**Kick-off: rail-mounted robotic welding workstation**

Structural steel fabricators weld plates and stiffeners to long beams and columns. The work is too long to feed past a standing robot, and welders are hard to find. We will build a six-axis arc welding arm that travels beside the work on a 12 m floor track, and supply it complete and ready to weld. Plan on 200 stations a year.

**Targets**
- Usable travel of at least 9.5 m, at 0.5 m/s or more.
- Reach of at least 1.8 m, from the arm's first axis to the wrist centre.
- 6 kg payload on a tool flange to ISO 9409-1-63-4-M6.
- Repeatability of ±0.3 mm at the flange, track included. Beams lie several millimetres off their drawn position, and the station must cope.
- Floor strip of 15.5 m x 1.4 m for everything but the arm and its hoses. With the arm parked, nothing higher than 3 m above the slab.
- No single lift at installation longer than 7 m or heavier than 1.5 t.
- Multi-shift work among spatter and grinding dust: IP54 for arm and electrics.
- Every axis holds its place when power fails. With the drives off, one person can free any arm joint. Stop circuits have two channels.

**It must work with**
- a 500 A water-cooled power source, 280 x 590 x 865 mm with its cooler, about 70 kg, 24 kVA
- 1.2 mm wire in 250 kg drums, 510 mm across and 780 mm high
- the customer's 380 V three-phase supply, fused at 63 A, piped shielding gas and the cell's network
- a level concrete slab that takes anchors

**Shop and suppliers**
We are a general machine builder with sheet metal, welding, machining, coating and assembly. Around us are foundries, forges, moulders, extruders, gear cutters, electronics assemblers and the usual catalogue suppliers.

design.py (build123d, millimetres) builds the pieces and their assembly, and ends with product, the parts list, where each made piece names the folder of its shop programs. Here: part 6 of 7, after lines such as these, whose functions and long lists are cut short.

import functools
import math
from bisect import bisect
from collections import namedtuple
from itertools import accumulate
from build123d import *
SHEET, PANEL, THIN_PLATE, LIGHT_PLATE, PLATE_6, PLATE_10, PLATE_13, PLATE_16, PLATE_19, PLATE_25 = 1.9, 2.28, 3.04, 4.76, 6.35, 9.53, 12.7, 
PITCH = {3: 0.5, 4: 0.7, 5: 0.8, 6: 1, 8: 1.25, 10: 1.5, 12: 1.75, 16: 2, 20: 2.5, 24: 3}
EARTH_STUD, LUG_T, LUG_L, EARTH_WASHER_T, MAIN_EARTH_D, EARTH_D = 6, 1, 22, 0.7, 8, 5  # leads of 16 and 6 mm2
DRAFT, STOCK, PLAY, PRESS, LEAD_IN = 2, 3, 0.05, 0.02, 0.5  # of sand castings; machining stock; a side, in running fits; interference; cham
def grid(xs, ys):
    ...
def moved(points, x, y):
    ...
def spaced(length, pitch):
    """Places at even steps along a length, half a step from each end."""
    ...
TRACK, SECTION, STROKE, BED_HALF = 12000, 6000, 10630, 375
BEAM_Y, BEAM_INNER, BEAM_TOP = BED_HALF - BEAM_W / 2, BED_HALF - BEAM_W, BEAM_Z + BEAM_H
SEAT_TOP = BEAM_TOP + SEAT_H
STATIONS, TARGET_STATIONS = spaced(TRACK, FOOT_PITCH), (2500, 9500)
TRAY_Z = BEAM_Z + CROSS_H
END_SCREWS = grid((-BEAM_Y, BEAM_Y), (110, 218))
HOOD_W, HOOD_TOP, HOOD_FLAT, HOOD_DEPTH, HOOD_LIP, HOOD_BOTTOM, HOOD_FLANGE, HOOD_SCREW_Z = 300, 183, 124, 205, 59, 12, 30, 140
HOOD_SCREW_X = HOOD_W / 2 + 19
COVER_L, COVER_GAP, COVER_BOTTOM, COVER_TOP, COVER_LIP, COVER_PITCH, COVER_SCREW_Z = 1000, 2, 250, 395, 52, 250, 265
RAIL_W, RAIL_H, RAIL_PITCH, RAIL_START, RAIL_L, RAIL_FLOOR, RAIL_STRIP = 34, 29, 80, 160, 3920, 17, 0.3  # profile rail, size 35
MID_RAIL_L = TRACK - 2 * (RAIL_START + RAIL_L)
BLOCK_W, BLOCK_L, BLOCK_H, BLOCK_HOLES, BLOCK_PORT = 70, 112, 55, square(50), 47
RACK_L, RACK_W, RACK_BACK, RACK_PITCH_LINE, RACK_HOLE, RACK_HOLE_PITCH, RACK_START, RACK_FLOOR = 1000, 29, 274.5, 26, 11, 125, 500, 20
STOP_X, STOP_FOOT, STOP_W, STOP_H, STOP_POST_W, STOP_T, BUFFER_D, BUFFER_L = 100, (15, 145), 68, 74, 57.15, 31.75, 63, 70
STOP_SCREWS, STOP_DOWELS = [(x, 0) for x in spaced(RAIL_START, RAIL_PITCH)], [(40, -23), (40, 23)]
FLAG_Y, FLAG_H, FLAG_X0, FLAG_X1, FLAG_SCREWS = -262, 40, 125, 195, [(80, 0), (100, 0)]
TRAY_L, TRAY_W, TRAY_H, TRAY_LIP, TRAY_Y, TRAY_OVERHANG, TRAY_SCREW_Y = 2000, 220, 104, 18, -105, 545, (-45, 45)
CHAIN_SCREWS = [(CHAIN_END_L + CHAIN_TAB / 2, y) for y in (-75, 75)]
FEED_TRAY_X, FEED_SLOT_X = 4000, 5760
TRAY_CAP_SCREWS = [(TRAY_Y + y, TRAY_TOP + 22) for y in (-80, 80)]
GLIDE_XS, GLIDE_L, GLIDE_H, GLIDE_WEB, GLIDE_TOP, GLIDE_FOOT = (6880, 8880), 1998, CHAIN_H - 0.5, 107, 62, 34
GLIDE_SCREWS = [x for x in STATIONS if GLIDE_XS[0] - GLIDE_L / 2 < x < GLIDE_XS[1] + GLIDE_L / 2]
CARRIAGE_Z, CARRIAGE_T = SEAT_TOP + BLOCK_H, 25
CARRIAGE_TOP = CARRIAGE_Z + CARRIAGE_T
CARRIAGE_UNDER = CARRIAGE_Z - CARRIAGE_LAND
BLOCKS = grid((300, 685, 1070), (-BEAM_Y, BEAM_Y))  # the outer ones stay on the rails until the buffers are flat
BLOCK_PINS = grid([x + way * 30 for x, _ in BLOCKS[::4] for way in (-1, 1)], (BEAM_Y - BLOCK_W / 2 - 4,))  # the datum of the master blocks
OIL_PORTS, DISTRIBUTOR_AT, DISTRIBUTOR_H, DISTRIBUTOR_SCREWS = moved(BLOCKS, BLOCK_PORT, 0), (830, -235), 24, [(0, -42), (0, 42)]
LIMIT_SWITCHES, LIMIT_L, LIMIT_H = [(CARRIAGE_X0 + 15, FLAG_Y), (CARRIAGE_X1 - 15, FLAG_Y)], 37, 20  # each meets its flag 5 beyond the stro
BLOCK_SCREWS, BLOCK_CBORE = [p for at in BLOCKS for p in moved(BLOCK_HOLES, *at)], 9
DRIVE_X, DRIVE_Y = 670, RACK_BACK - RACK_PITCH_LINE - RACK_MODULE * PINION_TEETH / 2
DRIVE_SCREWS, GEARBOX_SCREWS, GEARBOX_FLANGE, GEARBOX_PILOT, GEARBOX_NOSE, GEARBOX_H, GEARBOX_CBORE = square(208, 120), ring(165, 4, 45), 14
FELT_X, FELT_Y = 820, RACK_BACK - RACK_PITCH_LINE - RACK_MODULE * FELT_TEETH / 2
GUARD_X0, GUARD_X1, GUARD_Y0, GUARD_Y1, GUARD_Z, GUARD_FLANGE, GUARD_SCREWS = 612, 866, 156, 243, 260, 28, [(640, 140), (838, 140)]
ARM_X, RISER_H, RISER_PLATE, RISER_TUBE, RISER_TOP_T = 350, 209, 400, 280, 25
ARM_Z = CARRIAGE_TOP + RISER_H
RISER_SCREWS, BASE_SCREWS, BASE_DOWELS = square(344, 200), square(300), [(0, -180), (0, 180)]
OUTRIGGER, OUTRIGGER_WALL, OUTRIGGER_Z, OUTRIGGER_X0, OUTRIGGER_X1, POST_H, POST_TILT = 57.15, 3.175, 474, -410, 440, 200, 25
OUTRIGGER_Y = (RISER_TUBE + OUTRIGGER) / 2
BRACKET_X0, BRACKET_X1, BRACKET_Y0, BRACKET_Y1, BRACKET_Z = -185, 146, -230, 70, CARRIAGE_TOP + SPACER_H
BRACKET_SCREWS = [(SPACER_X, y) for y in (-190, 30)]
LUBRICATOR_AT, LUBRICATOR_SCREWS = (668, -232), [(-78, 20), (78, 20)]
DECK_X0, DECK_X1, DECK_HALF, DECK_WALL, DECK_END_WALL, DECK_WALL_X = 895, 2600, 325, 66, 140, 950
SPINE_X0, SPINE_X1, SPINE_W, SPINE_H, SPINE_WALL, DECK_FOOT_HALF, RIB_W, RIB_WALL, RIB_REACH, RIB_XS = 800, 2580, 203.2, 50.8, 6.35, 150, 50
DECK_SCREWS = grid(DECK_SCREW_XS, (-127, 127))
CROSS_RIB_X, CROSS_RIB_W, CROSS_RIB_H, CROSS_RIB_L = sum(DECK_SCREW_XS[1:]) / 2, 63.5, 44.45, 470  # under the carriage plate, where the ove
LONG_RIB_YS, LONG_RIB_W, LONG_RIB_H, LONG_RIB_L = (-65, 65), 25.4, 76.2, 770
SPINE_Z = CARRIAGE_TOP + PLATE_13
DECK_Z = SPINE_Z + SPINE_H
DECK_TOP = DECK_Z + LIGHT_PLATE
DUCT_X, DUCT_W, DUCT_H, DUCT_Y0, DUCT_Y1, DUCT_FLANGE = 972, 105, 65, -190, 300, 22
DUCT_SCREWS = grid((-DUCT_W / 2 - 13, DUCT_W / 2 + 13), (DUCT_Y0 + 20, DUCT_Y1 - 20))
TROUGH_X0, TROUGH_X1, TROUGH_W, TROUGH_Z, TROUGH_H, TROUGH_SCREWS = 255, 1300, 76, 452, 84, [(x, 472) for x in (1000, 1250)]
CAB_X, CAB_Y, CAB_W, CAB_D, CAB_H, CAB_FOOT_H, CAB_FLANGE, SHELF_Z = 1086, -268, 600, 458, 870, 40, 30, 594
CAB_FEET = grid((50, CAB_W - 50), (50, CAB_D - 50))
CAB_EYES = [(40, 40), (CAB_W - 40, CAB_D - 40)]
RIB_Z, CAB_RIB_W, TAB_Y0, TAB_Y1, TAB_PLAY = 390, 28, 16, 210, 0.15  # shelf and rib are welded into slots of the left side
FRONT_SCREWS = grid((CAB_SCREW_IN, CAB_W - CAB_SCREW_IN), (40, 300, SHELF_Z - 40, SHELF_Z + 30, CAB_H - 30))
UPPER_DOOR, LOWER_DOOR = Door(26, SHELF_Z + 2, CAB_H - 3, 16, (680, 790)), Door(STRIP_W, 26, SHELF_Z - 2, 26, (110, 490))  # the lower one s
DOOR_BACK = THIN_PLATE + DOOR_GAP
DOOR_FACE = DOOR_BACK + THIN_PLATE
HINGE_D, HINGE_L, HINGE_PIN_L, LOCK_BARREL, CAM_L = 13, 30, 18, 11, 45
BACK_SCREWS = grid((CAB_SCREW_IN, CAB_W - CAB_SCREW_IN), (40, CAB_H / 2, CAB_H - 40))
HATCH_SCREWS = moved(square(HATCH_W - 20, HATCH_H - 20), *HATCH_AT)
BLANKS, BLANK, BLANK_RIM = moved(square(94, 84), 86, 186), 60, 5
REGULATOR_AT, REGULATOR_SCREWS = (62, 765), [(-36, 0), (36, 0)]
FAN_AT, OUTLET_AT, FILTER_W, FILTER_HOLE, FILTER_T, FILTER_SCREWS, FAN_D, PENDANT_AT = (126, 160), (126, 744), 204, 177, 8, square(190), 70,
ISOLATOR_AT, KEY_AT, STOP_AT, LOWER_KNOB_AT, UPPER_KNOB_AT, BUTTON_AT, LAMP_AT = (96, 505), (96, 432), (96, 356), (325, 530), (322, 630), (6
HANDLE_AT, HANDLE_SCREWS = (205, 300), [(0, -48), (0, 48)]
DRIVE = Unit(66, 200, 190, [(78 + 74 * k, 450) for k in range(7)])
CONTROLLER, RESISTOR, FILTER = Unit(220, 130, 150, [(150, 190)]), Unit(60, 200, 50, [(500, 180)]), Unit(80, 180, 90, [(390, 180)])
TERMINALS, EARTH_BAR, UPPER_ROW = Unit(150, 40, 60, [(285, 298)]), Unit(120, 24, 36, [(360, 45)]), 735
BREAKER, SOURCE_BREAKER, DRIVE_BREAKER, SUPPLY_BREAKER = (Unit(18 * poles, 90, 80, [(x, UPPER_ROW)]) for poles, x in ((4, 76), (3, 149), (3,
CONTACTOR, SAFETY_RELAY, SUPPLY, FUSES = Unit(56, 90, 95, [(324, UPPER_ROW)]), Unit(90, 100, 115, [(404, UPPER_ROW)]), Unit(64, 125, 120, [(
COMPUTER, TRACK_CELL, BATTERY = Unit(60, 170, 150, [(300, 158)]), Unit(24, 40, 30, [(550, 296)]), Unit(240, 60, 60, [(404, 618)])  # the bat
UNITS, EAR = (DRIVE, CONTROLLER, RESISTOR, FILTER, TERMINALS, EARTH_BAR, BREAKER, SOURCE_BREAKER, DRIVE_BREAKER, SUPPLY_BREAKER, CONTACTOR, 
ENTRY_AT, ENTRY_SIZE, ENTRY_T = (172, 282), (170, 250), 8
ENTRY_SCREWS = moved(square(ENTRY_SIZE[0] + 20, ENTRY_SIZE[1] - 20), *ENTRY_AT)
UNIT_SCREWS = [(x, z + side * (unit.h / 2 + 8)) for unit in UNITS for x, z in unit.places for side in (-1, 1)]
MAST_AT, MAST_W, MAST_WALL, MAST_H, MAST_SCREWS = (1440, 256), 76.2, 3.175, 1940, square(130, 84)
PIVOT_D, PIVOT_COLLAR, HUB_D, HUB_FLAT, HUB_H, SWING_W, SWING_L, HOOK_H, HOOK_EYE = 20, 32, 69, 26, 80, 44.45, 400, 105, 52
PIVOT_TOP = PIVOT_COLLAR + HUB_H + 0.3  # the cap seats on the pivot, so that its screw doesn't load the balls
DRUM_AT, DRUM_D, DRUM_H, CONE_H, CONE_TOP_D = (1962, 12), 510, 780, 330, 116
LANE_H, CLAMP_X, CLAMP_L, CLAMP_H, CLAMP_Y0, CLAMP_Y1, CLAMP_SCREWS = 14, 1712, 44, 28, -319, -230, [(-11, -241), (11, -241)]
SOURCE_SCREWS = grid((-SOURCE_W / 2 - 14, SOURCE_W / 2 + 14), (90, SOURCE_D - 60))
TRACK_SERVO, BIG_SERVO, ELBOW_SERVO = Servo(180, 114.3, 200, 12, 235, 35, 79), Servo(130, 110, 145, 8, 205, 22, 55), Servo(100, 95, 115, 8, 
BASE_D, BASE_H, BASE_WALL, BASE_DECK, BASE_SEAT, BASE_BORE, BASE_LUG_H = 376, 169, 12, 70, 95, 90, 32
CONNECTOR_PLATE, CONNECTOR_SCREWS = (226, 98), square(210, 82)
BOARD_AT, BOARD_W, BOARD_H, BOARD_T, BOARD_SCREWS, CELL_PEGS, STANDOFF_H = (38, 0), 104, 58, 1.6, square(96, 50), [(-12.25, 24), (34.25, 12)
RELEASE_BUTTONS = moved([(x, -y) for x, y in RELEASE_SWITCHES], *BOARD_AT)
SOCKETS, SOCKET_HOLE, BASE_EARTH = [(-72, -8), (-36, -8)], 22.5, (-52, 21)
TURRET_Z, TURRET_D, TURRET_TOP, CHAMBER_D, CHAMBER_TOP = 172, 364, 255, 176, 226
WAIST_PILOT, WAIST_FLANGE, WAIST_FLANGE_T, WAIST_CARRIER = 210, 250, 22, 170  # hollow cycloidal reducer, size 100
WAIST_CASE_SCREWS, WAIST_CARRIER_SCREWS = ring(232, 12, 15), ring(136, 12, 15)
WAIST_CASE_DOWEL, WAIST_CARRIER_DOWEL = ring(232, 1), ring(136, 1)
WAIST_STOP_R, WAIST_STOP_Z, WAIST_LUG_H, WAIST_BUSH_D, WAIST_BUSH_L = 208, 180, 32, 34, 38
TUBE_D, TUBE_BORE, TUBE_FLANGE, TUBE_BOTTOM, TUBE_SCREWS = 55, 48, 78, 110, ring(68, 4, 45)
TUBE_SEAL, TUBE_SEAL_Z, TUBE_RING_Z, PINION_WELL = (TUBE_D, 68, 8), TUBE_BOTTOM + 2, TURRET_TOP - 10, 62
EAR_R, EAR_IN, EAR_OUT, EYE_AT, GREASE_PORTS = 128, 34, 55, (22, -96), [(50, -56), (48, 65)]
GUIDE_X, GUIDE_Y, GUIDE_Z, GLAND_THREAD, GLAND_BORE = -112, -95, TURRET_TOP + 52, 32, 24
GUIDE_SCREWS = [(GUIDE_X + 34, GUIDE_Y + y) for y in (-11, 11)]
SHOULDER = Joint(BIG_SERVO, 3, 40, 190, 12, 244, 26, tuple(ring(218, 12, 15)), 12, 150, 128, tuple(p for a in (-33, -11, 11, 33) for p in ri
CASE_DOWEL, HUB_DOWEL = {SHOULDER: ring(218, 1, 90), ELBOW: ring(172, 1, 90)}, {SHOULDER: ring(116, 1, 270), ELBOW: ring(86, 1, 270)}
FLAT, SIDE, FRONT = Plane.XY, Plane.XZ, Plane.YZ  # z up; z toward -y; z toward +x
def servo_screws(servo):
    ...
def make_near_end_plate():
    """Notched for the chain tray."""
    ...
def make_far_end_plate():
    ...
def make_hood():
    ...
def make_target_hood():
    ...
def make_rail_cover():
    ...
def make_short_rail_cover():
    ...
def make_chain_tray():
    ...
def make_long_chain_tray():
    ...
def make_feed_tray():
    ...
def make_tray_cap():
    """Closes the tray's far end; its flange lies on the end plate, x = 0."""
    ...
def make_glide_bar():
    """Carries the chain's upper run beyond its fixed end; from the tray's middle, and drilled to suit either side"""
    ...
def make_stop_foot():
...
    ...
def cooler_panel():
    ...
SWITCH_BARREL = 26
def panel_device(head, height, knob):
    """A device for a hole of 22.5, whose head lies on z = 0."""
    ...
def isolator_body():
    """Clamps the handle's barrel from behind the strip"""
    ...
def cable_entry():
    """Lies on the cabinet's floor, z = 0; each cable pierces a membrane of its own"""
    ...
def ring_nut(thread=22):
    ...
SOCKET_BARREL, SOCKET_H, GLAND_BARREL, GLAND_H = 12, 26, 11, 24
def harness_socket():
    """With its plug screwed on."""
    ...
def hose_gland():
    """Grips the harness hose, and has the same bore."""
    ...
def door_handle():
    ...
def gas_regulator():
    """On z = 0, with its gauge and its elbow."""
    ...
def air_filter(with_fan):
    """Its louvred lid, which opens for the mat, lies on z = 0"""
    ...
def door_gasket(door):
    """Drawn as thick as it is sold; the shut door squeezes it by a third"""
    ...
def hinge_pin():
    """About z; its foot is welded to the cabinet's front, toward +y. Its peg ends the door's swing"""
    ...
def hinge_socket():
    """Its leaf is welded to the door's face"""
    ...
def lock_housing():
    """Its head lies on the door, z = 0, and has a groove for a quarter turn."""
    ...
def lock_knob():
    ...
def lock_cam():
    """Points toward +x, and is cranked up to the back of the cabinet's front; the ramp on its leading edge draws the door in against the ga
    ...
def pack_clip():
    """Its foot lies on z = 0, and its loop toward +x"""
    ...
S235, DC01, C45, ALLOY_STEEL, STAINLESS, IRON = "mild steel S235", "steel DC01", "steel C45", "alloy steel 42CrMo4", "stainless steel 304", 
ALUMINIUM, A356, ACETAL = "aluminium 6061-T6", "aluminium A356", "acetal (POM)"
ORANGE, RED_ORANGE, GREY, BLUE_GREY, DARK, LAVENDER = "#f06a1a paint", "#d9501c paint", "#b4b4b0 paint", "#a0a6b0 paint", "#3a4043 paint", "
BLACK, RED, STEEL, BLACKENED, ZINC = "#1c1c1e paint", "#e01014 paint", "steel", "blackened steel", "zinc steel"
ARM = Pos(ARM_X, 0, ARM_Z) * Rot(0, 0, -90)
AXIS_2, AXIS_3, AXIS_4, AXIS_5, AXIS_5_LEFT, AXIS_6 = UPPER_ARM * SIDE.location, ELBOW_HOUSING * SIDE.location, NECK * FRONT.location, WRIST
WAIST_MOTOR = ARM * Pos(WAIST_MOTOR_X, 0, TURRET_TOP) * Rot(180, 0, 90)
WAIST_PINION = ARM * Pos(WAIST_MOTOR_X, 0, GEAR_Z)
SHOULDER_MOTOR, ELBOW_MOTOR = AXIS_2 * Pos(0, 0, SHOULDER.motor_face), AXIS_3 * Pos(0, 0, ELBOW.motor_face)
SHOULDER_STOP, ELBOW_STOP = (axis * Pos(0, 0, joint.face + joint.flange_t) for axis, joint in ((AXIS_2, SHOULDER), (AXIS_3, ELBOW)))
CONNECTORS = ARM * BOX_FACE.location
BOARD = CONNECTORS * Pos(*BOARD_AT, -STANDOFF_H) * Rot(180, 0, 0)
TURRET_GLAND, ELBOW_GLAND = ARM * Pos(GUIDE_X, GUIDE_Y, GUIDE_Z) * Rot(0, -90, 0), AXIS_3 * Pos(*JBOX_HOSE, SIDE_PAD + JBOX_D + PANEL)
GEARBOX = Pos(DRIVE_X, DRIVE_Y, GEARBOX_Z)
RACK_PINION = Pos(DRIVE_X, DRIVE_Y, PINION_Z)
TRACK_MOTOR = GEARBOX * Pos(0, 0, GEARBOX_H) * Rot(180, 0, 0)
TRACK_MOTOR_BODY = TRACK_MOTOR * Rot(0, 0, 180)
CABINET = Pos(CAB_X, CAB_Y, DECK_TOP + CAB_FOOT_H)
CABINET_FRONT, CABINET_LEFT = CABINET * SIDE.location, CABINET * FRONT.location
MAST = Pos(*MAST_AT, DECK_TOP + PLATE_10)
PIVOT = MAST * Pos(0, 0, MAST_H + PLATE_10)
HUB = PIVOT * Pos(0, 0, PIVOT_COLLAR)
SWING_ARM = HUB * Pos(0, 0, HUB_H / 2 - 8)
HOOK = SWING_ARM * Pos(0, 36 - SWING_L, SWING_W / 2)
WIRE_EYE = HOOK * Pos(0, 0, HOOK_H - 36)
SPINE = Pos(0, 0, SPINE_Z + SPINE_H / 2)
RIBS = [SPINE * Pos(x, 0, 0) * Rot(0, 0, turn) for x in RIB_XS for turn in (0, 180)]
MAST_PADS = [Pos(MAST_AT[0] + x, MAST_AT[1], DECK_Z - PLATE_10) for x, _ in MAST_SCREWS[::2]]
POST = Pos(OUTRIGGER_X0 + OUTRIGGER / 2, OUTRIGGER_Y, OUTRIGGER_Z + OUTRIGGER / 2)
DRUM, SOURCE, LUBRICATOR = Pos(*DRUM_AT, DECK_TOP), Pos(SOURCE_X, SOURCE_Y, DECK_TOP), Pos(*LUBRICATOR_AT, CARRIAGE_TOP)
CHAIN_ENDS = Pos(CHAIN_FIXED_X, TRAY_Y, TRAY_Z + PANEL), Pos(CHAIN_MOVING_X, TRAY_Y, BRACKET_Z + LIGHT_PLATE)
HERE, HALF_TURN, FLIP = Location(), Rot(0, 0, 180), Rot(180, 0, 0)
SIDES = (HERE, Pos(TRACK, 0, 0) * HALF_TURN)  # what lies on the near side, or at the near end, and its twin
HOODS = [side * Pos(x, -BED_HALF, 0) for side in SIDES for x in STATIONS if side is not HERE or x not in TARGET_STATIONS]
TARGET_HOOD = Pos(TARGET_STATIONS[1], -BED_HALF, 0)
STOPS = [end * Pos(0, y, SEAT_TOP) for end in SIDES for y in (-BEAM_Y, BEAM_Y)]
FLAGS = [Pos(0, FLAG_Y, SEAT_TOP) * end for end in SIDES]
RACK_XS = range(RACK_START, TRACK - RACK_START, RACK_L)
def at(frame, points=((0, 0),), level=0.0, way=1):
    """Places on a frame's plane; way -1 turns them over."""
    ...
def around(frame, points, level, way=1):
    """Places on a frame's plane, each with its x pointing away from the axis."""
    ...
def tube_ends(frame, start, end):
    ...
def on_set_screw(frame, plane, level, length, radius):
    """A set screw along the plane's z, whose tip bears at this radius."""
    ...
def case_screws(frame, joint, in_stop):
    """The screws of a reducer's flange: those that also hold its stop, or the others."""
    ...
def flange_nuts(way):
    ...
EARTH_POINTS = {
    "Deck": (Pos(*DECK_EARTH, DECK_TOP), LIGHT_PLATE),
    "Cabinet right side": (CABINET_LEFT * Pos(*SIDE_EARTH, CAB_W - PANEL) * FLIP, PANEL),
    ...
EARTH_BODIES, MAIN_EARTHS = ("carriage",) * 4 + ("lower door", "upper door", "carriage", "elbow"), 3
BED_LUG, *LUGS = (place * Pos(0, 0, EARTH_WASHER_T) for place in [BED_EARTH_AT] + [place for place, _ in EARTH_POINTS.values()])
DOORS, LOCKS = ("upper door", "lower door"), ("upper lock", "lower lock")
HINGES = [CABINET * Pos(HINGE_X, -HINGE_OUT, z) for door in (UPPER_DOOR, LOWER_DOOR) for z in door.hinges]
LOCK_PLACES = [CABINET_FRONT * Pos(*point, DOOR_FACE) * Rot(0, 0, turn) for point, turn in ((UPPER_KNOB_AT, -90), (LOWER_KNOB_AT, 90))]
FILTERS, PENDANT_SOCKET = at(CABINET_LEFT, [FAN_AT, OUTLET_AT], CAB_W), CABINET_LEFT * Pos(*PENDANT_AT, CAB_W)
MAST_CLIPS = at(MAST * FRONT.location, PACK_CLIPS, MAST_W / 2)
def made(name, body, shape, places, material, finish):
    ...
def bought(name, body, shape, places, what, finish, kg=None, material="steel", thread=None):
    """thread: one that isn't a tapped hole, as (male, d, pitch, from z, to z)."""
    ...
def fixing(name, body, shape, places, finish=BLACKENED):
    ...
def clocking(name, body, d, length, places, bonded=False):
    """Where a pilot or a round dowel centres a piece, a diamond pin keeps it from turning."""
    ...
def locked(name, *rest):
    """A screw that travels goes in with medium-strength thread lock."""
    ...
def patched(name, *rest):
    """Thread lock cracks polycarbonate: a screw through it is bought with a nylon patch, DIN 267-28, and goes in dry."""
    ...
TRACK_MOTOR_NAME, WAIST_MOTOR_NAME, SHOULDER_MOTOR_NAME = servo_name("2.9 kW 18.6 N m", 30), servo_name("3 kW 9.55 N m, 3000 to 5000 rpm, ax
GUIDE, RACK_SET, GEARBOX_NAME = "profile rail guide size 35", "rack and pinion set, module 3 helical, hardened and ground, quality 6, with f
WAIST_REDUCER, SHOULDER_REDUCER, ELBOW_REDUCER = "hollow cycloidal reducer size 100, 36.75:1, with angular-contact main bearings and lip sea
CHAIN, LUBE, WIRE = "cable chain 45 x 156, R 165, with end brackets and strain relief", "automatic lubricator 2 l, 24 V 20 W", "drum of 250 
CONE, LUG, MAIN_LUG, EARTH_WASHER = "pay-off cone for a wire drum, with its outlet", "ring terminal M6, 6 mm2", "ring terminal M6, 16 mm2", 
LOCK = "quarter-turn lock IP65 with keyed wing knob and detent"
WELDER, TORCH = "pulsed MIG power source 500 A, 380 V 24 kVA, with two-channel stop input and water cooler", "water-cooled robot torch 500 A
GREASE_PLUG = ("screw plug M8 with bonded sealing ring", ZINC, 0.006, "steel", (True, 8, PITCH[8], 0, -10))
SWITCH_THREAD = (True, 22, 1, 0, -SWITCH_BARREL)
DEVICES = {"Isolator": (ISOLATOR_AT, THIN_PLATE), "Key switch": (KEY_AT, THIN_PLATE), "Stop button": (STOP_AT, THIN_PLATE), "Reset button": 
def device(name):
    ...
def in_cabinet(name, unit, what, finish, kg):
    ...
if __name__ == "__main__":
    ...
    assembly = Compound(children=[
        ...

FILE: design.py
        *bought("Rail", "frame", guide_rail(RAIL_L), [side * Pos(x, -BEAM_Y, SEAT_TOP) for side in SIDES for x in (RAIL_START, TRACK - RAIL_START - RAIL_L)], GUIDE, "#2a2a2c paint", 24.7),  # Rail
        *bought("Middle rail", "frame", guide_rail(MID_RAIL_L), [side * Pos(RAIL_START + RAIL_L, -BEAM_Y, SEAT_TOP) for side in SIDES], GUIDE, "#2a2a2c paint", 24.2),  # Middle rail
        *fixing("Rail screw", "frame", cap_screw(8, 30), at(Pos(RAIL_START, 0), grid(spaced(TRACK - 2 * RAIL_START, RAIL_PITCH), (-BEAM_Y, BEAM_Y)), SEAT_TOP + RAIL_FLOOR)),  # Rail screw
        *bought("Rail strip", "frame", rail_strip(), [side * Pos(0, -BEAM_Y, SEAT_TOP) for side in SIDES], "self-adhesive stainless cover strip for a size 35 rail", "#2a2a2c paint", 0.7, STAINLESS),  # Rail strip
        *bought("Rack", "frame", rack(), at(HERE, grid(RACK_XS, (RACK_BACK,)), SEAT_TOP), RACK_SET, BLACKENED, 5.9),  # Rack
        *fixing("Rack screw", "frame", cap_screw(8, 30), at(Pos(RACK_START, 0), grid(spaced(TRACK - 2 * RACK_START, RACK_HOLE_PITCH), (RACK_BACK - RACK_HOLE,)), SEAT_TOP + RACK_FLOOR)),  # Rack screw
        *made("Stop foot", "frame", make_stop_foot(), STOPS, S235, BLUE_GREY),  # Stop foot
        *made("Stop post", "frame", make_stop_post(), [stop * Pos(STOP_X, 0, PLATE_16) for stop in STOPS], S235, BLUE_GREY),  # Stop post
        *fixing("Stop screw", "frame", cap_screw(8, 30), [p for stop in STOPS for p in at(stop, STOP_SCREWS, PLATE_16)]),  # Stop screw
        *fixing("Stop dowel", "frame", dowel(10, 24), [p for stop in STOPS for p in at(stop, STOP_DOWELS, -12)], STEEL),  # Stop dowel
        *made("Limit flag", "frame", make_limit_flag(), FLAGS, S235, ZINC),  # Limit flag
        *fixing("Flag screw", "frame", cap_screw(6, 12), [p for flag in FLAGS for p in at(flag, FLAG_SCREWS, THIN_PLATE)]),  # Flag screw
        *bought("Buffer", "frame", buffer(), [stop * Pos(STOP_X, 0, BLOCK_H + CARRIAGE_T / 2) * FRONT.location for stop in STOPS], "polyurethane buffer 63 x 70 with M10 stud", "#c01820 plastic", 0.2, "rubber", (True, 10, 1.5, 0, -18)),  # Buffer
        *made("Near end plate", "frame", make_near_end_plate(), Pos(-PLATE_10, 0, 0), S235, RED_ORANGE),  # Near end plate
        *made("Far end plate", "frame", make_far_end_plate(), Pos(TRACK, 0, 0), S235, RED_ORANGE),  # Far end plate
        *fixing("End plate screw", "frame", cap_screw(10, 25), [p for end in SIDES for p in at(end * FRONT.location, END_SCREWS, -PLATE_10, -1)]),  # End plate screw
        *made("Long chain tray", "frame", make_long_chain_tray(), Pos(0, TRAY_Y, TRAY_Z), DC01, "#b0b6c8 paint"),  # Long chain tray
        *made("Feed tray", "frame", make_feed_tray(), Pos(FEED_TRAY_X, TRAY_Y, TRAY_Z), DC01, "#b0b6c8 paint"),  # Feed tray
        *made("Chain tray", "frame", make_chain_tray(), [Pos(x, TRAY_Y, TRAY_Z) for x in range(TRAY_L, TRACK, TRAY_L) if x != FEED_TRAY_X], DC01, "#b0b6c8 paint"),  # Chain tray
        *made("Tray cap", "frame", make_tray_cap(), Pos(TRACK, 0, 0), DC01, "#b0b6c8 paint"),  # Tray cap
        *fixing("Tray cap screw", "frame", button_screw(6, 10), at(FRONT.location, TRAY_CAP_SCREWS, TRACK - PANEL, -1), ZINC),  # Tray cap screw
        *made("Glide bar", "frame", make_glide_bar(), [Pos(x, TRAY_Y, TRAY_Z + PANEL) * turn for x in GLIDE_XS for turn in (HERE, HALF_TURN)], DC01, "#343434 paint"),  # Glide bar
        *fixing("Tray screw", "frame", button_screw(6, 12), [Pos(x, TRAY_Y + y, TRAY_Z + PANEL * (1 + (x in GLIDE_SCREWS))) for x, y in grid(STATIONS, TRAY_SCREW_Y)], ZINC),  # Tray screw
        *bought("Cable chain", "frame", cable_chain(False), Pos(0, TRAY_Y, 0), CHAIN, "#343434 plastic", 20, "PA6-GF30"),  # Cable chain
        *bought("Cable chain loop", "carriage", cable_chain(True), Pos(0, TRAY_Y, 0), CHAIN, "#343434 plastic", 3, "PA6-GF30"),  # Cable chain loop
        *bought("Fixed chain end", "frame", chain_end(), CHAIN_ENDS[0], CHAIN, "#343434 plastic", 0.5, "PA6-GF30"),  # Fixed chain end
        *fixing("Fixed end screw", "frame", cap_screw(5, 12), at(CHAIN_ENDS[0], CHAIN_SCREWS, 6)),  # Fixed end screw
        *fixing("Tray nut", "frame", clinch_nut(5), at(CHAIN_ENDS[0], CHAIN_SCREWS, -PANEL, -1), ZINC),  # Tray nut
        *made("Rail cover", "frame", make_rail_cover(), [side * Pos(x, -BED_HALF, 0) for side in SIDES for x in range(COVER_L // 2, TRACK - COVER_L, COVER_L)], DC01, RED_ORANGE),  # Rail cover
        *made("Short rail cover", "frame", make_short_rail_cover(), [side * Pos(x, -BED_HALF, 0) for side in SIDES for x in (0, TRACK - COVER_L / 2)], DC01, RED_ORANGE),  # Short rail cover
        *fixing("Cover screw", "frame", button_screw(6, 12), [p for side in SIDES for p in at(side * SIDE.location, grid(spaced(TRACK, COVER_PITCH), (COVER_SCREW_Z,)), BED_HALF + SHEET)]),  # Cover screw
        *made("Hood", "frame", make_hood(), HOODS, DC01, BLUE_GREY),  # Hood
        *made("Target hood", "frame", make_target_hood(), TARGET_HOOD, DC01, BLUE_GREY),  # Target hood
        *fixing("Hood screw", "frame", button_screw(6, 12), [p for place in HOODS + [TARGET_HOOD] for p in at(place * SIDE.location, grid((-HOOD_SCREW_X, HOOD_SCREW_X), (HOOD_SCREW_Z,)), SHEET)]),  # Hood screw

        *made("Carriage plate", "carriage", make_carriage_plate(), Pos(0, 0, CARRIAGE_Z), S235, RED_ORANGE),  # Carriage plate
        *made("Carriage cross rib", "carriage", make_carriage_cross_rib(), Pos(CROSS_RIB_X, 0, CARRIAGE_UNDER), S235, RED_ORANGE),  # Carriage cross rib
        *made("Carriage rib", "carriage", make_carriage_rib(), at(HERE, grid((CROSS_RIB_X - CROSS_RIB_W / 2,), LONG_RIB_YS), CARRIAGE_UNDER), S235, RED_ORANGE),  # Carriage rib
        *bought("Guide block", "carriage", guide_block(), at(HERE, BLOCKS, SEAT_TOP), GUIDE, STEEL, 1.45),  # Guide block
        *locked("Block screw", "carriage", cap_screw(8, 25), at(HERE, BLOCK_SCREWS, CARRIAGE_TOP - BLOCK_CBORE)),  # Block screw with thread lock
        *fixing("Block pin", "carriage", dowel(8, 20), at(HERE, BLOCK_PINS, CARRIAGE_Z + 12, -1), STEEL),  # Block pin
        *bought("Limit switch", "carriage", limit_switch(), at(HERE, LIMIT_SWITCHES, CARRIAGE_TOP), "inductive safety sensor M12, 4 mm, two channels, 24 V", "nickel", 0.03, "brass", (True, 12, 1, 0, -LIMIT_L)),  # Limit switch
        *bought("Limit switch nut", "carriage", ring_nut(12), at(HERE, LIMIT_SWITCHES, CARRIAGE_Z, -1), "ring nut M12 x 1", "nickel", 0.005, "brass", (False, 12, 1, 0, 6)),  # Limit switch nut
        *made("Drive plate", "carriage", make_drive_plate(), Pos(DRIVE_X, DRIVE_Y, CARRIAGE_TOP), S235, GREY),  # Drive plate
        *locked("Drive plate screw", "carriage", cap_screw(10, 40), at(GEARBOX, DRIVE_SCREWS)),  # Drive plate screw with thread lock
        *bought("Gearbox case", "carriage", gearbox_case(), GEARBOX, GEARBOX_NAME, "aluminium", 9),  # Gearbox case
        *bought("Gearbox output", "rack pinion", gearbox_output(), GEARBOX, GEARBOX_NAME, STEEL, 4.5),  # Gearbox output
        *bought("Gearbox input", "track rotor", gearbox_input(), GEARBOX, GEARBOX_NAME, STEEL, 2),  # Gearbox input
        *locked("Gearbox screw", "carriage", cap_screw(10, 25), at(GEARBOX, GEARBOX_SCREWS, GEARBOX_CBORE - PLATE_19, -1)),  # Gearbox screw with thread lock
        *bought("Rack pinion", "rack pinion", rack_pinion(), RACK_PINION, RACK_SET, BLACKENED, 1),  # Rack pinion
        *bought("Pinion washer", "rack pinion", washer(13, 52, 5), RACK_PINION * FLIP, "shaft end washer 13 x 52 x 5, hardened", BLACKENED, 0.08),  # Pinion washer
        *locked("Rack pinion screw", "rack pinion", cap_screw(12, 30), at(RACK_PINION, level=-5, way=-1)),  # Rack pinion screw with thread lock
        *bought("Track motor", "carriage", servo_body(TRACK_SERVO), TRACK_MOTOR_BODY, TRACK_MOTOR_NAME, BLACK, 14),  # Track motor
        *bought("Track motor rotor", "track rotor", servo_rotor(TRACK_SERVO), TRACK_MOTOR, TRACK_MOTOR_NAME, STEEL, 5),  # Track motor rotor
        *locked("Track motor screw", "carriage", cap_screw(12, 45), at(TRACK_MOTOR, servo_screws(TRACK_SERVO), -flange_t(TRACK_SERVO), -1)),  # Track motor screw with thread lock
        *bought("Felt pinion axle", "carriage", felt_axle(), Pos(FELT_X, FELT_Y, CARRIAGE_UNDER), RACK_SET, STEEL, 0.1, thread=(True, 10, 1.5, 0, 18)),  # Felt pinion axle
        *bought("Felt pinion", "felt pinion", felt_pinion(), Pos(FELT_X, FELT_Y, PINION_Z + 1), RACK_SET, "#d8d0b8 plastic", 0.03, "felt"),  # Felt pinion
        *made("Pinion guard", "carriage", make_pinion_guard(), HERE, DC01, BLACK),  # Pinion guard
        *locked("Guard screw", "carriage", button_screw(6, 12), at(HERE, GUARD_SCREWS, CARRIAGE_UNDER - SHEET, -1), ZINC),  # Guard screw with thread lock
        *bought("Lubricator tank", "carriage", lubricator_tank(), LUBRICATOR, LUBE, "#dcdcdc plastic", 3, "PC"),  # Lubricator tank
        *bought("Lubricator pump", "carriage", lubricator_pump(), LUBRICATOR, LUBE, "#161616 plastic", 1.5, "ABS"),  # Lubricator pump
        *patched("Lubricator screw", "carriage", cap_screw(8, 20), at(LUBRICATOR, LUBRICATOR_SCREWS, 6)),  # Lubricator screw with nylon patch
        *bought("Oil distributor", "carriage", oil_distributor(), at(HERE, [DISTRIBUTOR_AT], CARRIAGE_TOP), "metering distributor with seven outlets", "brass", 0.35, "brass"),  # Oil distributor
        *locked("Distributor screw", "carriage", cap_screw(6, 40), at(Pos(*DISTRIBUTOR_AT), DISTRIBUTOR_SCREWS, CARRIAGE_TOP + DISTRIBUTOR_H)),  # Distributor screw with thread lock
        *bought("Oil fitting", "carriage", oil_fitting(), at(HERE, OIL_PORTS, CARRIAGE_TOP), "banjo fitting M6 for a tube of 4", "brass", 0.01, "brass", (True, 6, PITCH[6], 0, -8)),  # Oil fitting
        *made("Riser foot", "carriage", make_riser_foot(), Pos(ARM_X, 0, CARRIAGE_TOP), S235, "#8c8f92 paint"),  # Riser foot
        *made("Riser wall", "carriage", make_riser_wall(), [Pos(ARM_X, 0, CARRIAGE_TOP + PLATE_19) * turn for turn in (HERE, HALF_TURN)], S235, "#8c8f92 paint"),  # Riser wall
        *made("Riser top", "carriage", make_riser_top(), Pos(ARM_X, 0, ARM_Z - RISER_TOP_T), S235, "#8c8f92 paint"),  # Riser top
        *locked("Riser screw", "carriage", cap_screw(16, 40), at(Pos(ARM_X, 0), RISER_SCREWS, CARRIAGE_TOP + PLATE_19)),  # Riser screw with thread lock
        *made("Outrigger", "carriage", make_outrigger(), Pos(0, OUTRIGGER_Y, OUTRIGGER_Z), S235, GREY),  # Outrigger
        *bought("Outrigger plug", "carriage", tube_plug(OUTRIGGER, OUTRIGGER, OUTRIGGER_WALL), tube_ends(Pos(0, OUTRIGGER_Y, OUTRIGGER_Z), OUTRIGGER_X0, OUTRIGGER_X1), "ribbed plug for box section 57 x 57", "#b4b4b0 plastic", 0.01, "LDPE"),  # Outrigger plug
        *made("Post", "carriage", make_post(), POST, S235, GREY),  # Post
        *made("Post plate", "carriage", make_post_plate(), POST * POST_TOP.location, S235, GREY),  # Post plate
        *made("Post gusset", "carriage", make_post_gusset(), POST * Pos(OUTRIGGER / 2, 0, 0), S235, GREY),  # Post gusset
        *made("Chain spacer", "carriage", make_chain_spacer(), Pos(0, 0, CARRIAGE_TOP), S235, RED_ORANGE),  # Chain spacer
        *made("Chain bracket", "carriage", make_chain_bracket(), Pos(0, 0, BRACKET_Z), S235, RED_ORANGE),  # Chain bracket
        *locked("Chain bracket screw", "carriage", cap_screw(10, 60), at(HERE, BRACKET_SCREWS, BRACKET_Z + LIGHT_PLATE)),  # Chain bracket screw with thread lock
        *bought("Moving chain end", "carriage", chain_end(), CHAIN_ENDS[1], CHAIN, "#343434 plastic", 0.5, "PA6-GF30"),  # Moving chain end
        *locked("Moving end screw", "carriage", cap_screw(5, 16), at(CHAIN_ENDS[1], CHAIN_SCREWS, 6)),  # Moving end screw with thread lock
        *fixing("Bracket nut", "carriage", clinch_nut(5), at(CHAIN_ENDS[1], CHAIN_SCREWS, -LIGHT_PLATE, -1), ZINC),  # Bracket nut
        *made("Deck foot", "carriage", make_deck_foot(), Pos(0, 0, CARRIAGE_TOP), S235, RED_ORANGE),  # Deck foot
        *made("Deck spine", "carriage", make_deck_spine(), SPINE, S235, RED_ORANGE),  # Deck spine
        *made("Deck rib", "carriage", make_deck_rib(), RIBS, S235, RED_ORANGE),  # Deck rib
        *bought("Spine plug", "carriage", tube_plug(SPINE_W, SPINE_H, SPINE_WALL), tube_ends(SPINE, SPINE_X0, SPINE_X1), "ribbed plug for box section 203 x 51", "black plastic", 0.04, "LDPE"),  # Spine plug
        *bought("Rib plug", "carriage", tube_plug(RIB_W, RIB_W, RIB_WALL), [rib * SIDE.offset(RIB_REACH).location for rib in RIBS], "ribbed plug for box section 51 x 51", "black plastic", 0.01, "LDPE"),  # Rib plug
        *made("Deck", "carriage", make_deck(), Pos(0, 0, DECK_Z), S235, RED_ORANGE),  # Deck
        *made("Mast pad", "carriage", make_mast_pad(), MAST_PADS, S235, RED_ORANGE),  # Mast pad
        *bought("Deck weld nut", "carriage", weld_nut(8), at(HERE, DECK_M8, DECK_Z, -1), "weld nut DIN 929 M8", STEEL, 0.005),  # Deck weld nut
        *fixing("Deck nut", "carriage", clinch_nut(6), at(HERE, DECK_M6, DECK_Z, -1) + at(SIDE.location, TROUGH_SCREWS, LIGHT_PLATE - DECK_HALF), ZINC),  # Deck nut
        *locked("Deck screw", "carriage", cap_screw(12, 35), at(HERE, DECK_SCREWS, SPINE_Z)),  # Deck screw with thread lock
        *made("Cable duct", "carriage", make_cable_duct(), Pos(DUCT_X, 0, DECK_TOP), DC01, "#b8bcc4 paint"),  # Cable duct
        *locked("Duct screw", "carriage", button_screw(6, 12), at(Pos(DUCT_X, 0), DUCT_SCREWS, DECK_TOP + SHEET), ZINC),  # Duct screw with thread lock
        *bought("Cable clamp", "carriage", cable_clamp(), Pos(CLAMP_X, 0, DECK_TOP), "split clamp block for six cables", "black plastic", 0.07, "PA6"),  # Cable clamp
        *locked("Cable clamp screw", "carriage", cap_screw(6, 40), at(Pos(CLAMP_X, 0), CLAMP_SCREWS, DECK_TOP + CLAMP_H)),  # Cable clamp screw with thread lock
        *made("Cable trough", "carriage", make_cable_trough(), Pos(0, DECK_HALF, TROUGH_Z), DC01, RED_ORANGE),  # Cable trough
        *locked("Trough screw", "carriage", button_screw(6, 12), at(SIDE.location, TROUGH_SCREWS, -DECK_HALF - PANEL, -1)),  # Trough screw with thread lock

        *made("Cabinet foot", "carriage", make_cabinet_foot(), at(CABINET, CAB_FEET, -CAB_FOOT_H), ALUMINIUM, "aluminium"),  # Cabinet foot
        *made("Cabinet floor", "carriage", make_cabinet_floor(), CABINET, S235, DARK),  # Cabinet floor
        *made("Cabinet left side", "carriage", make_cabinet_left_side(), CABINET, DC01, DARK),  # Cabinet left side
        *made("Cabinet right side", "carriage", make_cabinet_right_side(), CABINET * Pos(CAB_W, 0, 0), DC01, DARK),  # Cabinet right side
        *made("Cabinet shelf", "carriage", make_cabinet_shelf(), CABINET * Pos(0, 0, SHELF_Z), DC01, DARK),  # Cabinet shelf
        *made("Cabinet rib", "carriage", make_cabinet_rib(), CABINET * Pos(0, 0, RIB_Z), DC01, DARK),  # Cabinet rib
        *made("Cabinet roof", "carriage", make_cabinet_roof(), CABINET * Pos(0, 0, CAB_H - PLATE_6), S235, DARK),  # Cabinet roof
        *fixing("Left side nut", "carriage", clinch_nut(5), flange_nuts(1) + at(CABINET_LEFT, HATCH_SCREWS + moved(REGULATOR_SCREWS, *REGULATOR_AT), PANEL), ZINC),  # Left side nut
        *fixing("Right side nut", "carriage", clinch_nut(5), flange_nuts(-1), ZINC),  # Right side nut
        *bought("Roof weld nut", "carriage", weld_nut(10), at(CABINET, CAB_EYES, CAB_H - PLATE_6, -1), "weld nut DIN 929 M10", STEEL, 0.01),  # Roof weld nut
        *bought("Cable entry grommet", "carriage", cable_entry(), CABINET * Pos(0, 0, PLATE_6), "membrane cable entry plate with strain relief", "#606468 plastic", 0.35, "PA6"),  # Cable entry grommet
        *locked("Entry screw", "carriage", cap_screw(5, 16), at(CABINET, ENTRY_SCREWS, PLATE_6 + ENTRY_T)),  # Entry screw with thread lock
        *locked("Cabinet screw", "carriage", cap_screw(8, 60), at(CABINET, CAB_FEET, PLATE_6)),  # Cabinet screw with thread lock
        *bought("Cabinet eye bolt", "carriage", eye_bolt(10, 17), at(CABINET, CAB_EYES, CAB_H), "eye bolt DIN 580 M10", ZINC, 0.11, thread=(True, 10, 1.5, 0, -17)),  # Cabinet eye bolt
        *made("Cabinet back", "carriage", make_cabinet_back(), CABINET * Pos(0, CAB_D, 0), S235, DARK),  # Cabinet back
        *locked("Back screw", "carriage", button_screw(5, 10), at(CABINET_FRONT, BACK_SCREWS, -CAB_D - LIGHT_PLATE, -1)),  # Back screw with thread lock
        *in_cabinet("Servo drive", DRIVE._replace(places=DRIVE.places[:1] + DRIVE.places[3:]), "AC servo drive 380 V, 30 A peak, with DC link terminals, braking chopper, brake output and safe torque off", "#50555a plastic", 2.6),  # Servo drive
        *in_cabinet("Damped servo drive", DRIVE._replace(places=DRIVE.places[1:3]), "AC servo drive 380 V, 30 A peak, with DC link terminals, braking chopper, brake output, safe torque off, and a dynamic brake that shorts the motor's windings whenever the drive is off", "#50555a plastic", 2.6),  # Damped servo drive
        *in_cabinet("Motion controller", CONTROLLER, "seven-axis motion controller with I/O and network switch, 24 V 40 W", "#c4c6c8 paint", 3),  # Motion controller
        *in_cabinet("Braking resistor", RESISTOR, "braking resistor 40 ohm 1000 W", "aluminium", 1.6),  # Braking resistor
        *in_cabinet("Mains filter", FILTER, "three-phase mains filter 30 A", "aluminium", 1.8),  # Mains filter
        *in_cabinet("Terminal strip", TERMINALS, "terminal strip for the arm's motor and encoder leads", "#8c8c88 plastic", 0.5),  # Terminal strip
        *in_cabinet("Earth bar", EARTH_BAR, "earth bar with ten terminals for 16 mm2", "brass", 0.2),  # Earth bar
        *in_cabinet("Breaker", BREAKER, "circuit breaker, four poles, 63 A", "#e4e4e0 plastic", 0.6),  # Breaker
        *in_cabinet("Source breaker", SOURCE_BREAKER, "circuit breaker, three poles, 40 A", "#e4e4e0 plastic", 0.4),  # Source breaker
        *in_cabinet("Drive breaker", DRIVE_BREAKER, "circuit breaker, three poles, 25 A", "#e4e4e0 plastic", 0.4),  # Drive breaker
        *in_cabinet("Supply breaker", SUPPLY_BREAKER, "circuit breaker, two poles, 6 A", "#e4e4e0 plastic", 0.25),  # Supply breaker
        *in_cabinet("Contactor", CONTACTOR, "drive contactor 32 A, 24 V coil, with mirror and auxiliary contacts", "#707478 plastic", 0.5),  # Contactor
        *in_cabinet("Safety relay", SAFETY_RELAY, "modular safety relay 24 V, eight two-channel inputs, prompt and delayed contacts", "#e8c818 plastic", 0.6),  # Safety relay
        *in_cabinet("Power supply", SUPPLY, "power supply 24 V 20 A", "aluminium", 1.3),  # Power supply
        *in_cabinet("Fuse block", FUSES, "electronic fuse block 24 V, six channels of 4 A", "#8c8c88 plastic", 0.2),  # Fuse block
        *in_cabinet("Track encoder battery", TRACK_CELL, "encoder battery case with a 3.6 V lithium cell", "#282828 plastic", 0.05),  # Track encoder battery
        *in_cabinet("Release battery", BATTERY, "battery unit 24 V 1.2 Ah with charger", "#282828 plastic", 1.7),  # Release battery
        *in_cabinet("Vision computer", COMPUTER, "fanless industrial PC 24 V 60 W", "#282828 paint", 2.5),  # Vision computer

        *locked("Device screw", "carriage", button_screw(4, 8), at(CABINET_FRONT, UNIT_SCREWS, EAR - CAB_D), ZINC),  # Device screw with thread lock
        *bought("Cabinet fan", "carriage", air_filter(True), FILTERS[0], "filter fan 204 x 204, IP54, 24 V 12 W, 160 m3/h, with finger guard and a mat that comes out from the front", "#404448 plastic", 0.9, "PC-ABS V0"),  # Cabinet fan
        *bought("Outlet filter", "carriage", air_filter(False), FILTERS[1], "outlet filter 204 x 204, IP54", "#404448 plastic", 0.3, "PC-ABS V0"),  # Outlet filter
        *fixing("Filter nut", "carriage", clinch_nut(4), [p for place in FILTERS for p in at(place, FILTER_SCREWS, -PANEL, -1)], ZINC),  # Filter nut
        *patched("Fan screw", "carriage", button_screw(4, 16), [p for place in FILTERS for p in at(place, FILTER_SCREWS, FILTER_T)]),  # Fan screw with nylon patch
        *bought("Pendant socket", "carriage", harness_socket(), PENDANT_SOCKET, "keyed circular socket for a teach pendant with stop button and enabling switch, with its bridging plug", "nickel", 0.08, "brass", (True, 22, 1, 0, -SOCKET_BARREL)),  # Pendant socket
        *bought("Pendant socket nut", "carriage", ring_nut(), PENDANT_SOCKET * Pos(0, 0, -PANEL - 6), "ring nut M22 x 1", "nickel", 0.01, "brass", (False, 22, 1, 0, 6)),  # Pendant socket nut
        *bought("Blanking plug", "carriage", tube_plug(BLANK, BLANK, BLANK_RIM), at(CABINET_LEFT, BLANKS, 0, -1), "sealing plug for a square hole of 50", "#3a4043 plastic", 0.01, "LDPE"),  # Blanking plug
        *made("Cabinet hatch", "carriage", make_cabinet_hatch(), CABINET, DC01, DARK),  # Cabinet hatch
        *locked("Hatch screw", "carriage", button_screw(5, 10), at(CABINET_LEFT, HATCH_SCREWS, -THIN_PLATE, -1)),  # Hatch screw with thread lock
        *bought("Gas regulator", "carriage", gas_regulator(), CABINET * Pos(0, *REGULATOR_AT) * Plane((0, 0, 0), (0, -1, 0), (-1, 0, 0)).location, "shielding gas regulator with filter and gauge", "chrome", 0.7, "brass"),  # Gas regulator
        *locked("Regulator screw", "carriage", button_screw(5, 10), at(CABINET_LEFT, moved(REGULATOR_SCREWS, *REGULATOR_AT), -4, -1)),  # Regulator screw with thread lock
        *made("Cabinet front", "carriage", make_cabinet_front(), CABINET, DC01, LAVENDER),  # Cabinet front
        *locked("Front screw", "carriage", button_screw(5, 10), at(CABINET_FRONT, FRONT_SCREWS, THIN_PLATE)),  # Front screw with thread lock
        *made("Upper door", "upper door", make_upper_door(), CABINET * Pos(0, -DOOR_BACK, 0), DC01, "#c8541c paint"),  # Upper door
        *made("Lower door", "lower door", make_lower_door(), CABINET * Pos(0, -DOOR_BACK, 0), DC01, LAVENDER),  # Lower door
        *bought("Upper gasket", "upper door", door_gasket(UPPER_DOOR), CABINET, "self-adhesive EPDM foam strip 10 x 4.5, 1.55 m", "black rubber", 0.015, "foam"),  # Upper gasket
        *bought("Lower gasket", "lower door", door_gasket(LOWER_DOOR), CABINET, "self-adhesive EPDM foam strip 10 x 4.5, 1.9 m", "black rubber", 0.02, "foam"),  # Lower gasket
        *bought("Hinge pin", "carriage", hinge_pin(), HINGES, "weld-on lift-off hinge 60, 120 degrees: half with the pin", LAVENDER, 0.04),  # Hinge pin
        *bought("Hinge socket", [door for door in DOORS for _ in range(2)], hinge_socket(), HINGES, "weld-on lift-off hinge 60, 120 degrees: half with the socket", LAVENDER, 0.04),  # Hinge socket
        *bought("Isolator", "carriage", panel_device(64, 34, "bar"), device("Isolator"), "lockable handle for a main isolator", "#d8d8d8 plastic", 0.08, "PA6", SWITCH_THREAD),  # Isolator
        *bought("Isolator body", "carriage", isolator_body(), at(CABINET_FRONT, [ISOLATOR_AT], 0, -1), "main isolator switch 63 A, three poles, with earth terminal", "#505458 plastic", 0.3, "PA6", (False, 22, 1, 0, SWITCH_BARREL)),  # Isolator body
        *bought("Key switch", "carriage", panel_device(48, 28, "bar"), device("Key switch"), "mode key switch, latching in all three positions: automatic, teach and brake release", "#303030 plastic", 0.1, "PA6", SWITCH_THREAD),  # Key switch
        *bought("Stop button", "carriage", panel_device(56, 38, "mushroom"), device("Stop button"), "emergency stop button, two channels", "#501414 plastic", 0.1, "PA6", SWITCH_THREAD),  # Stop button
        *bought("Reset button", "upper door", panel_device(30, 14, "round"), device("Reset button"), "push button 22 mm", "#202020 plastic", 0.05, "PA6", SWITCH_THREAD),  # Reset button
        *bought("Ready lamp", "upper door", panel_device(32, 16, "round"), device("Ready lamp"), "pilot lamp 24 V", "#3c8c20 plastic", 0.03, "PC", SWITCH_THREAD),  # Ready lamp
        *bought("Lock housing", DOORS, lock_housing(), LOCK_PLACES, LOCK, "#181818 plastic", 0.04, "zinc", (True, 22, 1, 0, -LOCK_BARREL)),  # Lock housing
        *bought("Lock knob", LOCKS, lock_knob(), LOCK_PLACES, LOCK, "#181818 plastic", 0.06, "zinc"),  # Lock knob
        *bought("Lock cam", LOCKS, lock_cam(), LOCK_PLACES, "cam 45 for a quarter-turn lock", ZINC, 0.02),  # Lock cam
        *locked("Cam screw", LOCKS, button_screw(4, 8), [p for place in LOCK_PLACES for p in at(place, level=-LOCK_BARREL - PLAY - 3, way=-1)], ZINC),  # Cam screw with thread lock
        *bought("Lock nut ring", DOORS, ring_nut(), [place * Pos(0, 0, -THIN_PLATE - 6) for place in LOCK_PLACES], "ring nut M22 x 1", ZINC, 0.01, "steel", (False, 22, 1, 0, 6)),  # Lock nut ring
        *bought("Ring nut", ("carriage", "carriage", "upper door", "upper door"), ring_nut(), [place * Pos(0, 0, -THIN_PLATE - 6) for name in DEVICES if name != "Isolator" for place in device(name)], "ring nut M22 x 1", "#181818 plastic", 0.005, "PA6", (False, 22, 1, 0, 6)),  # Ring nut
        *bought("Door handle", "lower door", door_handle(), at(CABINET_FRONT, [HANDLE_AT], DOOR_FACE), "recessed door handle", "#303038 plastic", 0.1, "zinc"),  # Door handle
        *fixing("Earth stud", EARTH_BODIES, clinch_stud(EARTH_STUD, 16), [place * Pos(0, 0, -t) for place, t in EARTH_POINTS.values()], ZINC),  # Earth stud
        *bought("Earth washer", EARTH_BODIES, washer(6.4, 11, EARTH_WASHER_T), [place for place, _ in EARTH_POINTS.values()], EARTH_WASHER, ZINC, 0.0004),  # Earth washer
        *bought("Main earth lug", "carriage", earth_lug(MAIN_EARTH_D), LUGS[:MAIN_EARTHS], MAIN_LUG, "copper", 0.008, "copper"),  # Main earth lug
        *bought("Earth lug", EARTH_BODIES[MAIN_EARTHS:], earth_lug(EARTH_D), LUGS[MAIN_EARTHS:], LUG, "copper", 0.004, "copper"),  # Earth lug
        *fixing("Earth nut", EARTH_BODIES, nut(EARTH_STUD), [lug * Pos(0, 0, LUG_T) for lug in LUGS], ZINC),  # Earth nut
        *locked("Handle screw", "lower door", button_screw(5, 8), at(CABINET_FRONT, moved(HANDLE_SCREWS, *HANDLE_AT), DOOR_BACK, -1)),  # Handle screw with thread lock

        *made("Mast foot", "carriage", make_mast_foot(), Pos(*MAST_AT, DECK_TOP), S235, "#909498 paint"),  # Mast foot
        *made("Mast", "carriage", make_mast(), MAST, S235, "#909498 paint"),  # Mast
        *made("Mast cap", "carriage", make_mast_cap(), MAST * Pos(0, 0, MAST_H), S235, "#909498 paint"),  # Mast cap
        *made("Mast pivot", "carriage", make_mast_pivot(), PIVOT, S235, "#909498 paint"),  # Mast pivot
        *locked("Mast screw", "carriage", cap_screw(8, 25), at(MAST, MAST_SCREWS)),  # Mast screw with thread lock
        *bought("Pack clip", "carriage", pack_clip(), MAST_CLIPS, "cushioned P-clip 32", ZINC, 0.03),  # Pack clip
        *locked("Pack clip screw", "carriage", button_screw(6, 10), [clip * Pos(0, 0, 2) for clip in MAST_CLIPS], ZINC),  # Pack clip screw with thread lock
        *bought("Pivot bearing inner ring", "carriage", bearing_ring(HUB_BEARING, False), [HUB, HUB * Pos(0, 0, HUB_H - HUB_BEARING[2])], "BEARING 6004", STEEL),  # Pivot bearing inner ring
        *bought("Pivot bearing outer ring", "swing arm", bearing_ring(HUB_BEARING, True), [HUB, HUB * Pos(0, 0, HUB_H - HUB_BEARING[2])], "BEARING 6004", STEEL),  # Pivot bearing outer ring
        *made("Swing hub", "swing arm", make_swing_hub(), HUB, S235, "#505254 paint"),  # Swing hub
        *made("Swing arm", "swing arm", make_swing_arm(), SWING_ARM, S235, "#909498 paint"),  # Swing arm
        *made("Conduit hook", "swing arm", make_conduit_hook(), HOOK, S235, BLUE_GREY),  # Conduit hook
        *bought("Conduit grommet", "swing arm", grommet(HOOK_EYE, PLATE_6), at(WIRE_EYE * FRONT.location, level=PLATE_6 / 2), "snap-in nylon grommet for a hole of 52", "black plastic", 0.008, "PA6"),  # Conduit grommet
        *bought("Swing arm plug", "swing arm", tube_plug(SWING_W, SWING_W, MAST_WALL), at(SWING_ARM * SIDE.location, level=SWING_L), "ribbed plug for box section 44 x 44", "#909498 plastic", 0.01, "LDPE"),  # Swing arm plug
        *made("Pivot cap", "carriage", make_pivot_cap(), PIVOT * Pos(0, 0, PIVOT_TOP), S235, BLACKENED),  # Pivot cap
        *locked("Pivot screw", "carriage", cap_screw(8, 30), PIVOT * Pos(0, 0, PIVOT_TOP + 14)),  # Pivot screw with thread lock
        *bought("Wire drum", "carriage", wire_drum(), DRUM, WIRE, "#8a4a0c paint", 262),  # Wire drum
        *bought("Drum cone", "carriage", drum_cone(), DRUM * Pos(0, 0, DRUM_H), CONE, "#585858 plastic", 1.8, "PP"),  # Drum cone
        *bought("Cone outlet", "carriage", cone_outlet(), DRUM * Pos(0, 0, DRUM_H), CONE, "aluminium", 0.2, "aluminium"),  # Cone outlet
        *bought("Drum ring", "carriage", drum_ring(), [DRUM * Pos(0, 0, DRUM_H) * turn for turn in (HERE, HALF_TURN)], "lever-lock clamp in two halves for a drum of 510", "#585858 paint", 0.35),  # Drum ring
        *made("Drum cleat", "carriage", make_drum_cleat(), [Pos(0, 0, DECK_TOP) * place for place in CLEATS], S235, RED_ORANGE),  # Drum cleat
        *locked("Cleat screw", "carriage", cap_screw(6, 16), at(HERE, CLEAT_SCREWS, DECK_TOP + LIGHT_PLATE)),  # Cleat screw with thread lock
        *bought("Power source", "carriage", source_case(), SOURCE, WELDER, "#404040 paint", 60),  # Power source
        *bought("Power source lid", "carriage", source_frame(), SOURCE, WELDER, RED, 4),  # Power source lid
        *bought("Power source panel", "carriage", source_panel(), SOURCE, WELDER, "#262626 plastic", 2, "ABS"),  # Power source panel
        *bought("Cooler lid", "carriage", cooler_frame(), SOURCE, WELDER, RED, 3),  # Cooler lid
        *bought("Cooler panel", "carriage", cooler_panel(), SOURCE, WELDER, "#3c3c3e plastic", 2, "ABS"),  # Cooler panel
        *locked("Power source screw", "carriage", cap_screw(8, 20), at(SOURCE, SOURCE_SCREWS, 5)),  # Power source screw with thread lock

        *made("Base", "carriage", make_base(), ARM, IRON, ORANGE),  # Base
        *locked("Base screw", "carriage", cap_screw(16, 55), at(ARM, BASE_SCREWS, BASE_LUG_H), ZINC),  # Base screw with thread lock
        *fixing("Base dowel", "carriage", dowel(8, 24), at(ARM, BASE_DOWELS[:1], -12), STEEL),  # Base dowel
        *clocking("Base diamond pin", "carriage", 8, 24, around(ARM, BASE_DOWELS[1:], -12)),  # Base diamond pin
        *made("Connector plate", "carriage", make_connector_plate(), CONNECTORS, DC01, ORANGE),  # Connector plate
        *locked("Connector plate screw", "carriage", button_screw(5, 10), at(CONNECTORS, CONNECTOR_SCREWS, THIN_PLATE)),  # Connector plate screw with thread lock
        *bought("Harness socket", "carriage", harness_socket(), at(CONNECTORS, SOCKETS, THIN_PLATE), "keyed circular socket for motor power or encoder leads", "nickel", 0.08, "brass", (True, 22, 1, 0, -SOCKET_BARREL)),  # Harness socket
        *bought("Socket nut", "carriage", ring_nut(), at(CONNECTORS, SOCKETS, -6), "ring nut M22 x 1", "nickel", 0.01, "brass", (False, 22, 1, 0, 6)),  # Socket nut
        *bought("Board standoff", "carriage", standoff(), at(CONNECTORS, moved(BOARD_SCREWS, *BOARD_AT), 0, -1), "hexagon standoff M3 x 12", "brass", 0.002, "brass"),  # Board standoff
        *locked("Standoff screw", "carriage", cap_screw(3, 8), at(CONNECTORS, moved(BOARD_SCREWS, *BOARD_AT), THIN_PLATE)),  # Standoff screw with thread lock
        *made("Brake board", "carriage", make_brake_board(), BOARD, "FR4", "green"),  # Brake board
        *bought("Release button", "carriage", release_button(), at(CONNECTORS, RELEASE_BUTTONS, THIN_PLATE), "sealing cap with stem for a tactile switch, for a hole of 9", "black rubber", 0.001, "rubber"),  # Release button
        *locked("Board screw", "carriage", cap_screw(3, 6), at(CONNECTORS, moved(BOARD_SCREWS, *BOARD_AT), -STANDOFF_H - BOARD_T, -1)),  # Board screw with thread lock
        *bought("Waist reducer carrier", "carriage", waist_carrier(), ARM, WAIST_REDUCER, STEEL, 9),  # Waist reducer carrier
        *locked("Waist carrier screw", "carriage", cap_screw(10, 45), at(ARM, WAIST_CARRIER_SCREWS, BASE_DECK, -1)),  # Waist carrier screw with thread lock
        *clocking("Waist dowel", "carriage", 8, 20, around(ARM, WAIST_CARRIER_DOWEL, BASE_SEAT - 10)),  # Waist dowel
        *bought("Waist reducer case", "turret", waist_case(), ARM, WAIST_REDUCER, BLACKENED, 8.5),  # Waist reducer case
        *bought("Centre gear", "centre gear", centre_gear(), ARM, WAIST_REDUCER, STEEL, 2),  # Centre gear
        *locked("Waist case screw", "turret", cap_screw(10, 35), at(ARM, WAIST_CASE_SCREWS, TURRET_Z - WAIST_FLANGE_T, -1)),  # Waist case screw with thread lock
        *made("Turret", "turret", make_turret(), ARM, IRON, ORANGE),  # Turret
        *clocking("Turret dowel", "turret", 8, 20, around(ARM, WAIST_CASE_DOWEL, TURRET_Z + 10, -1) + around(AXIS_2, CASE_DOWEL[SHOULDER], SHOULDER.face - 10)),  # Turret dowel
        *bought("Waist stop bush", "turret", washer(20.5, WAIST_BUSH_D, WAIST_BUSH_L), at(ARM, [(WAIST_STOP_R, 0)], WAIST_STOP_Z, -1), "steel bush with bonded polyurethane jacket, 20 x 34 x 38", "black rubber", 0.08),  # Waist stop bush
        *locked("Waist stop screw", "turret", cap_screw(20, 70), at(ARM, [(WAIST_STOP_R, 0)], WAIST_STOP_Z - WAIST_BUSH_L, -1)),  # Waist stop screw with thread lock
        *bought("Grease plug", "turret", grease_plug(), at(ARM, GREASE_PORTS, TURRET_TOP) + at(AXIS_2, SHOULDER.ports, SHOULDER.motor_face, -1), *GREASE_PLUG),  # Grease plug
        *made("Harness tube", "turret", make_harness_tube(), ARM, ALUMINIUM, "aluminium"),  # Harness tube
        *bought("Tube seal", "carriage", shaft_seal(*TUBE_SEAL), ARM * Pos(0, 0, TUBE_SEAL_Z), "rotary shaft seal 55 x 68 x 8, NBR", "black rubber", 0.015, "rubber"),  # Tube seal
        *fixing("Tube ring", "turret", pilot_seal(TUBE_D), ARM * Pos(0, 0, TUBE_RING_Z), "black rubber"),  # Tube ring
        *locked("Harness tube screw", "turret", cap_screw(4, 12), at(ARM, TUBE_SCREWS, TURRET_TOP + 6)),  # Harness tube screw with thread lock
        *made("Hose guide", "turret", make_hose_guide(), ARM, S235, ORANGE),  # Hose guide
        *locked("Hose guide screw", "turret", cap_screw(6, 12), at(ARM, GUIDE_SCREWS, TURRET_TOP + THIN_PLATE)),  # Hose guide screw with thread lock
        *bought("Turret gland", "turret", hose_gland(), TURRET_GLAND, "hose gland M32", "#181818 plastic", 0.04, "PA6", (True, GLAND_THREAD, 1.5, 0, -GLAND_BARREL)),  # Turret gland
        *bought("Turret gland nut", "turret", ring_nut(GLAND_THREAD), TURRET_GLAND * Pos(0, 0, -THIN_PLATE - 6), "ring nut M32 x 1.5", "#181818 plastic", 0.01, "PA6", (False, GLAND_THREAD, 1.5, 0, 6)),  # Turret gland nut
        *bought("Lifting eye", "turret", eye_bolt(12, 20), at(ARM, [EYE_AT], TURRET_TOP), "eye bolt DIN 580 M12", ZINC, 0.18, thread=(True, 12, 1.75, 0, -20)),  # Lifting eye
        *bought("Waist motor", "turret", servo_body(BIG_SERVO), WAIST_MOTOR, WAIST_MOTOR_NAME, BLACK, 7),  # Waist motor
        *bought("Waist motor rotor", "waist rotor", servo_rotor(BIG_SERVO), WAIST_MOTOR * Rot(0, 0, -90), WAIST_MOTOR_NAME, STEEL, 2.4),  # Waist motor rotor
        *made("Motor pinion", "waist rotor", make_motor_pinion(), WAIST_PINION, ALLOY_STEEL, STEEL),  # Motor pinion
        *locked("Motor pinion set screw", "waist rotor", set_screw(6, 8), on_set_screw(WAIST_PINION, SIDE, PINION_L - 9, 8, BIG_SERVO.shaft / 2)),  # Motor pinion set screw with thread lock
        *locked("Waist motor screw", "turret", cap_screw(8, 25), at(WAIST_MOTOR, servo_screws(BIG_SERVO), -flange_t(BIG_SERVO), -1)),  # Waist motor screw with thread lock
        *bought("Shoulder reducer case", "turret", cycloid_case(SHOULDER), AXIS_2, SHOULDER_REDUCER, BLACKENED, 8),  # Shoulder reducer case
        *bought("Shoulder reducer output", "upper arm", cycloid_output(SHOULDER), AXIS_2, SHOULDER_REDUCER, STEEL, 9),  # Shoulder reducer output
        *bought("Shoulder input gear", "shoulder rotor", cycloid_input(SHOULDER), SHOULDER_MOTOR, SHOULDER_REDUCER, STEEL, 0.4),  # Shoulder input gear
        *locked("Shoulder gear set screw", "shoulder rotor", set_screw(5, 6), on_set_screw(SHOULDER_MOTOR, SIDE, 22, 6, BIG_SERVO.shaft / 2)),  # Shoulder gear set screw with thread lock
        *locked("Shoulder case screw", "turret", cap_screw(12, 45), case_screws(SHOULDER_STOP, SHOULDER, False)),  # Shoulder case screw with thread lock
        *made("Shoulder stop", "turret", make_shoulder_stop(), SHOULDER_STOP, S235, BLACKENED),  # Shoulder stop
        *locked("Shoulder stop screw", "turret", cap_screw(12, 50), case_screws(SHOULDER_STOP, SHOULDER, True)),  # Shoulder stop screw with thread lock
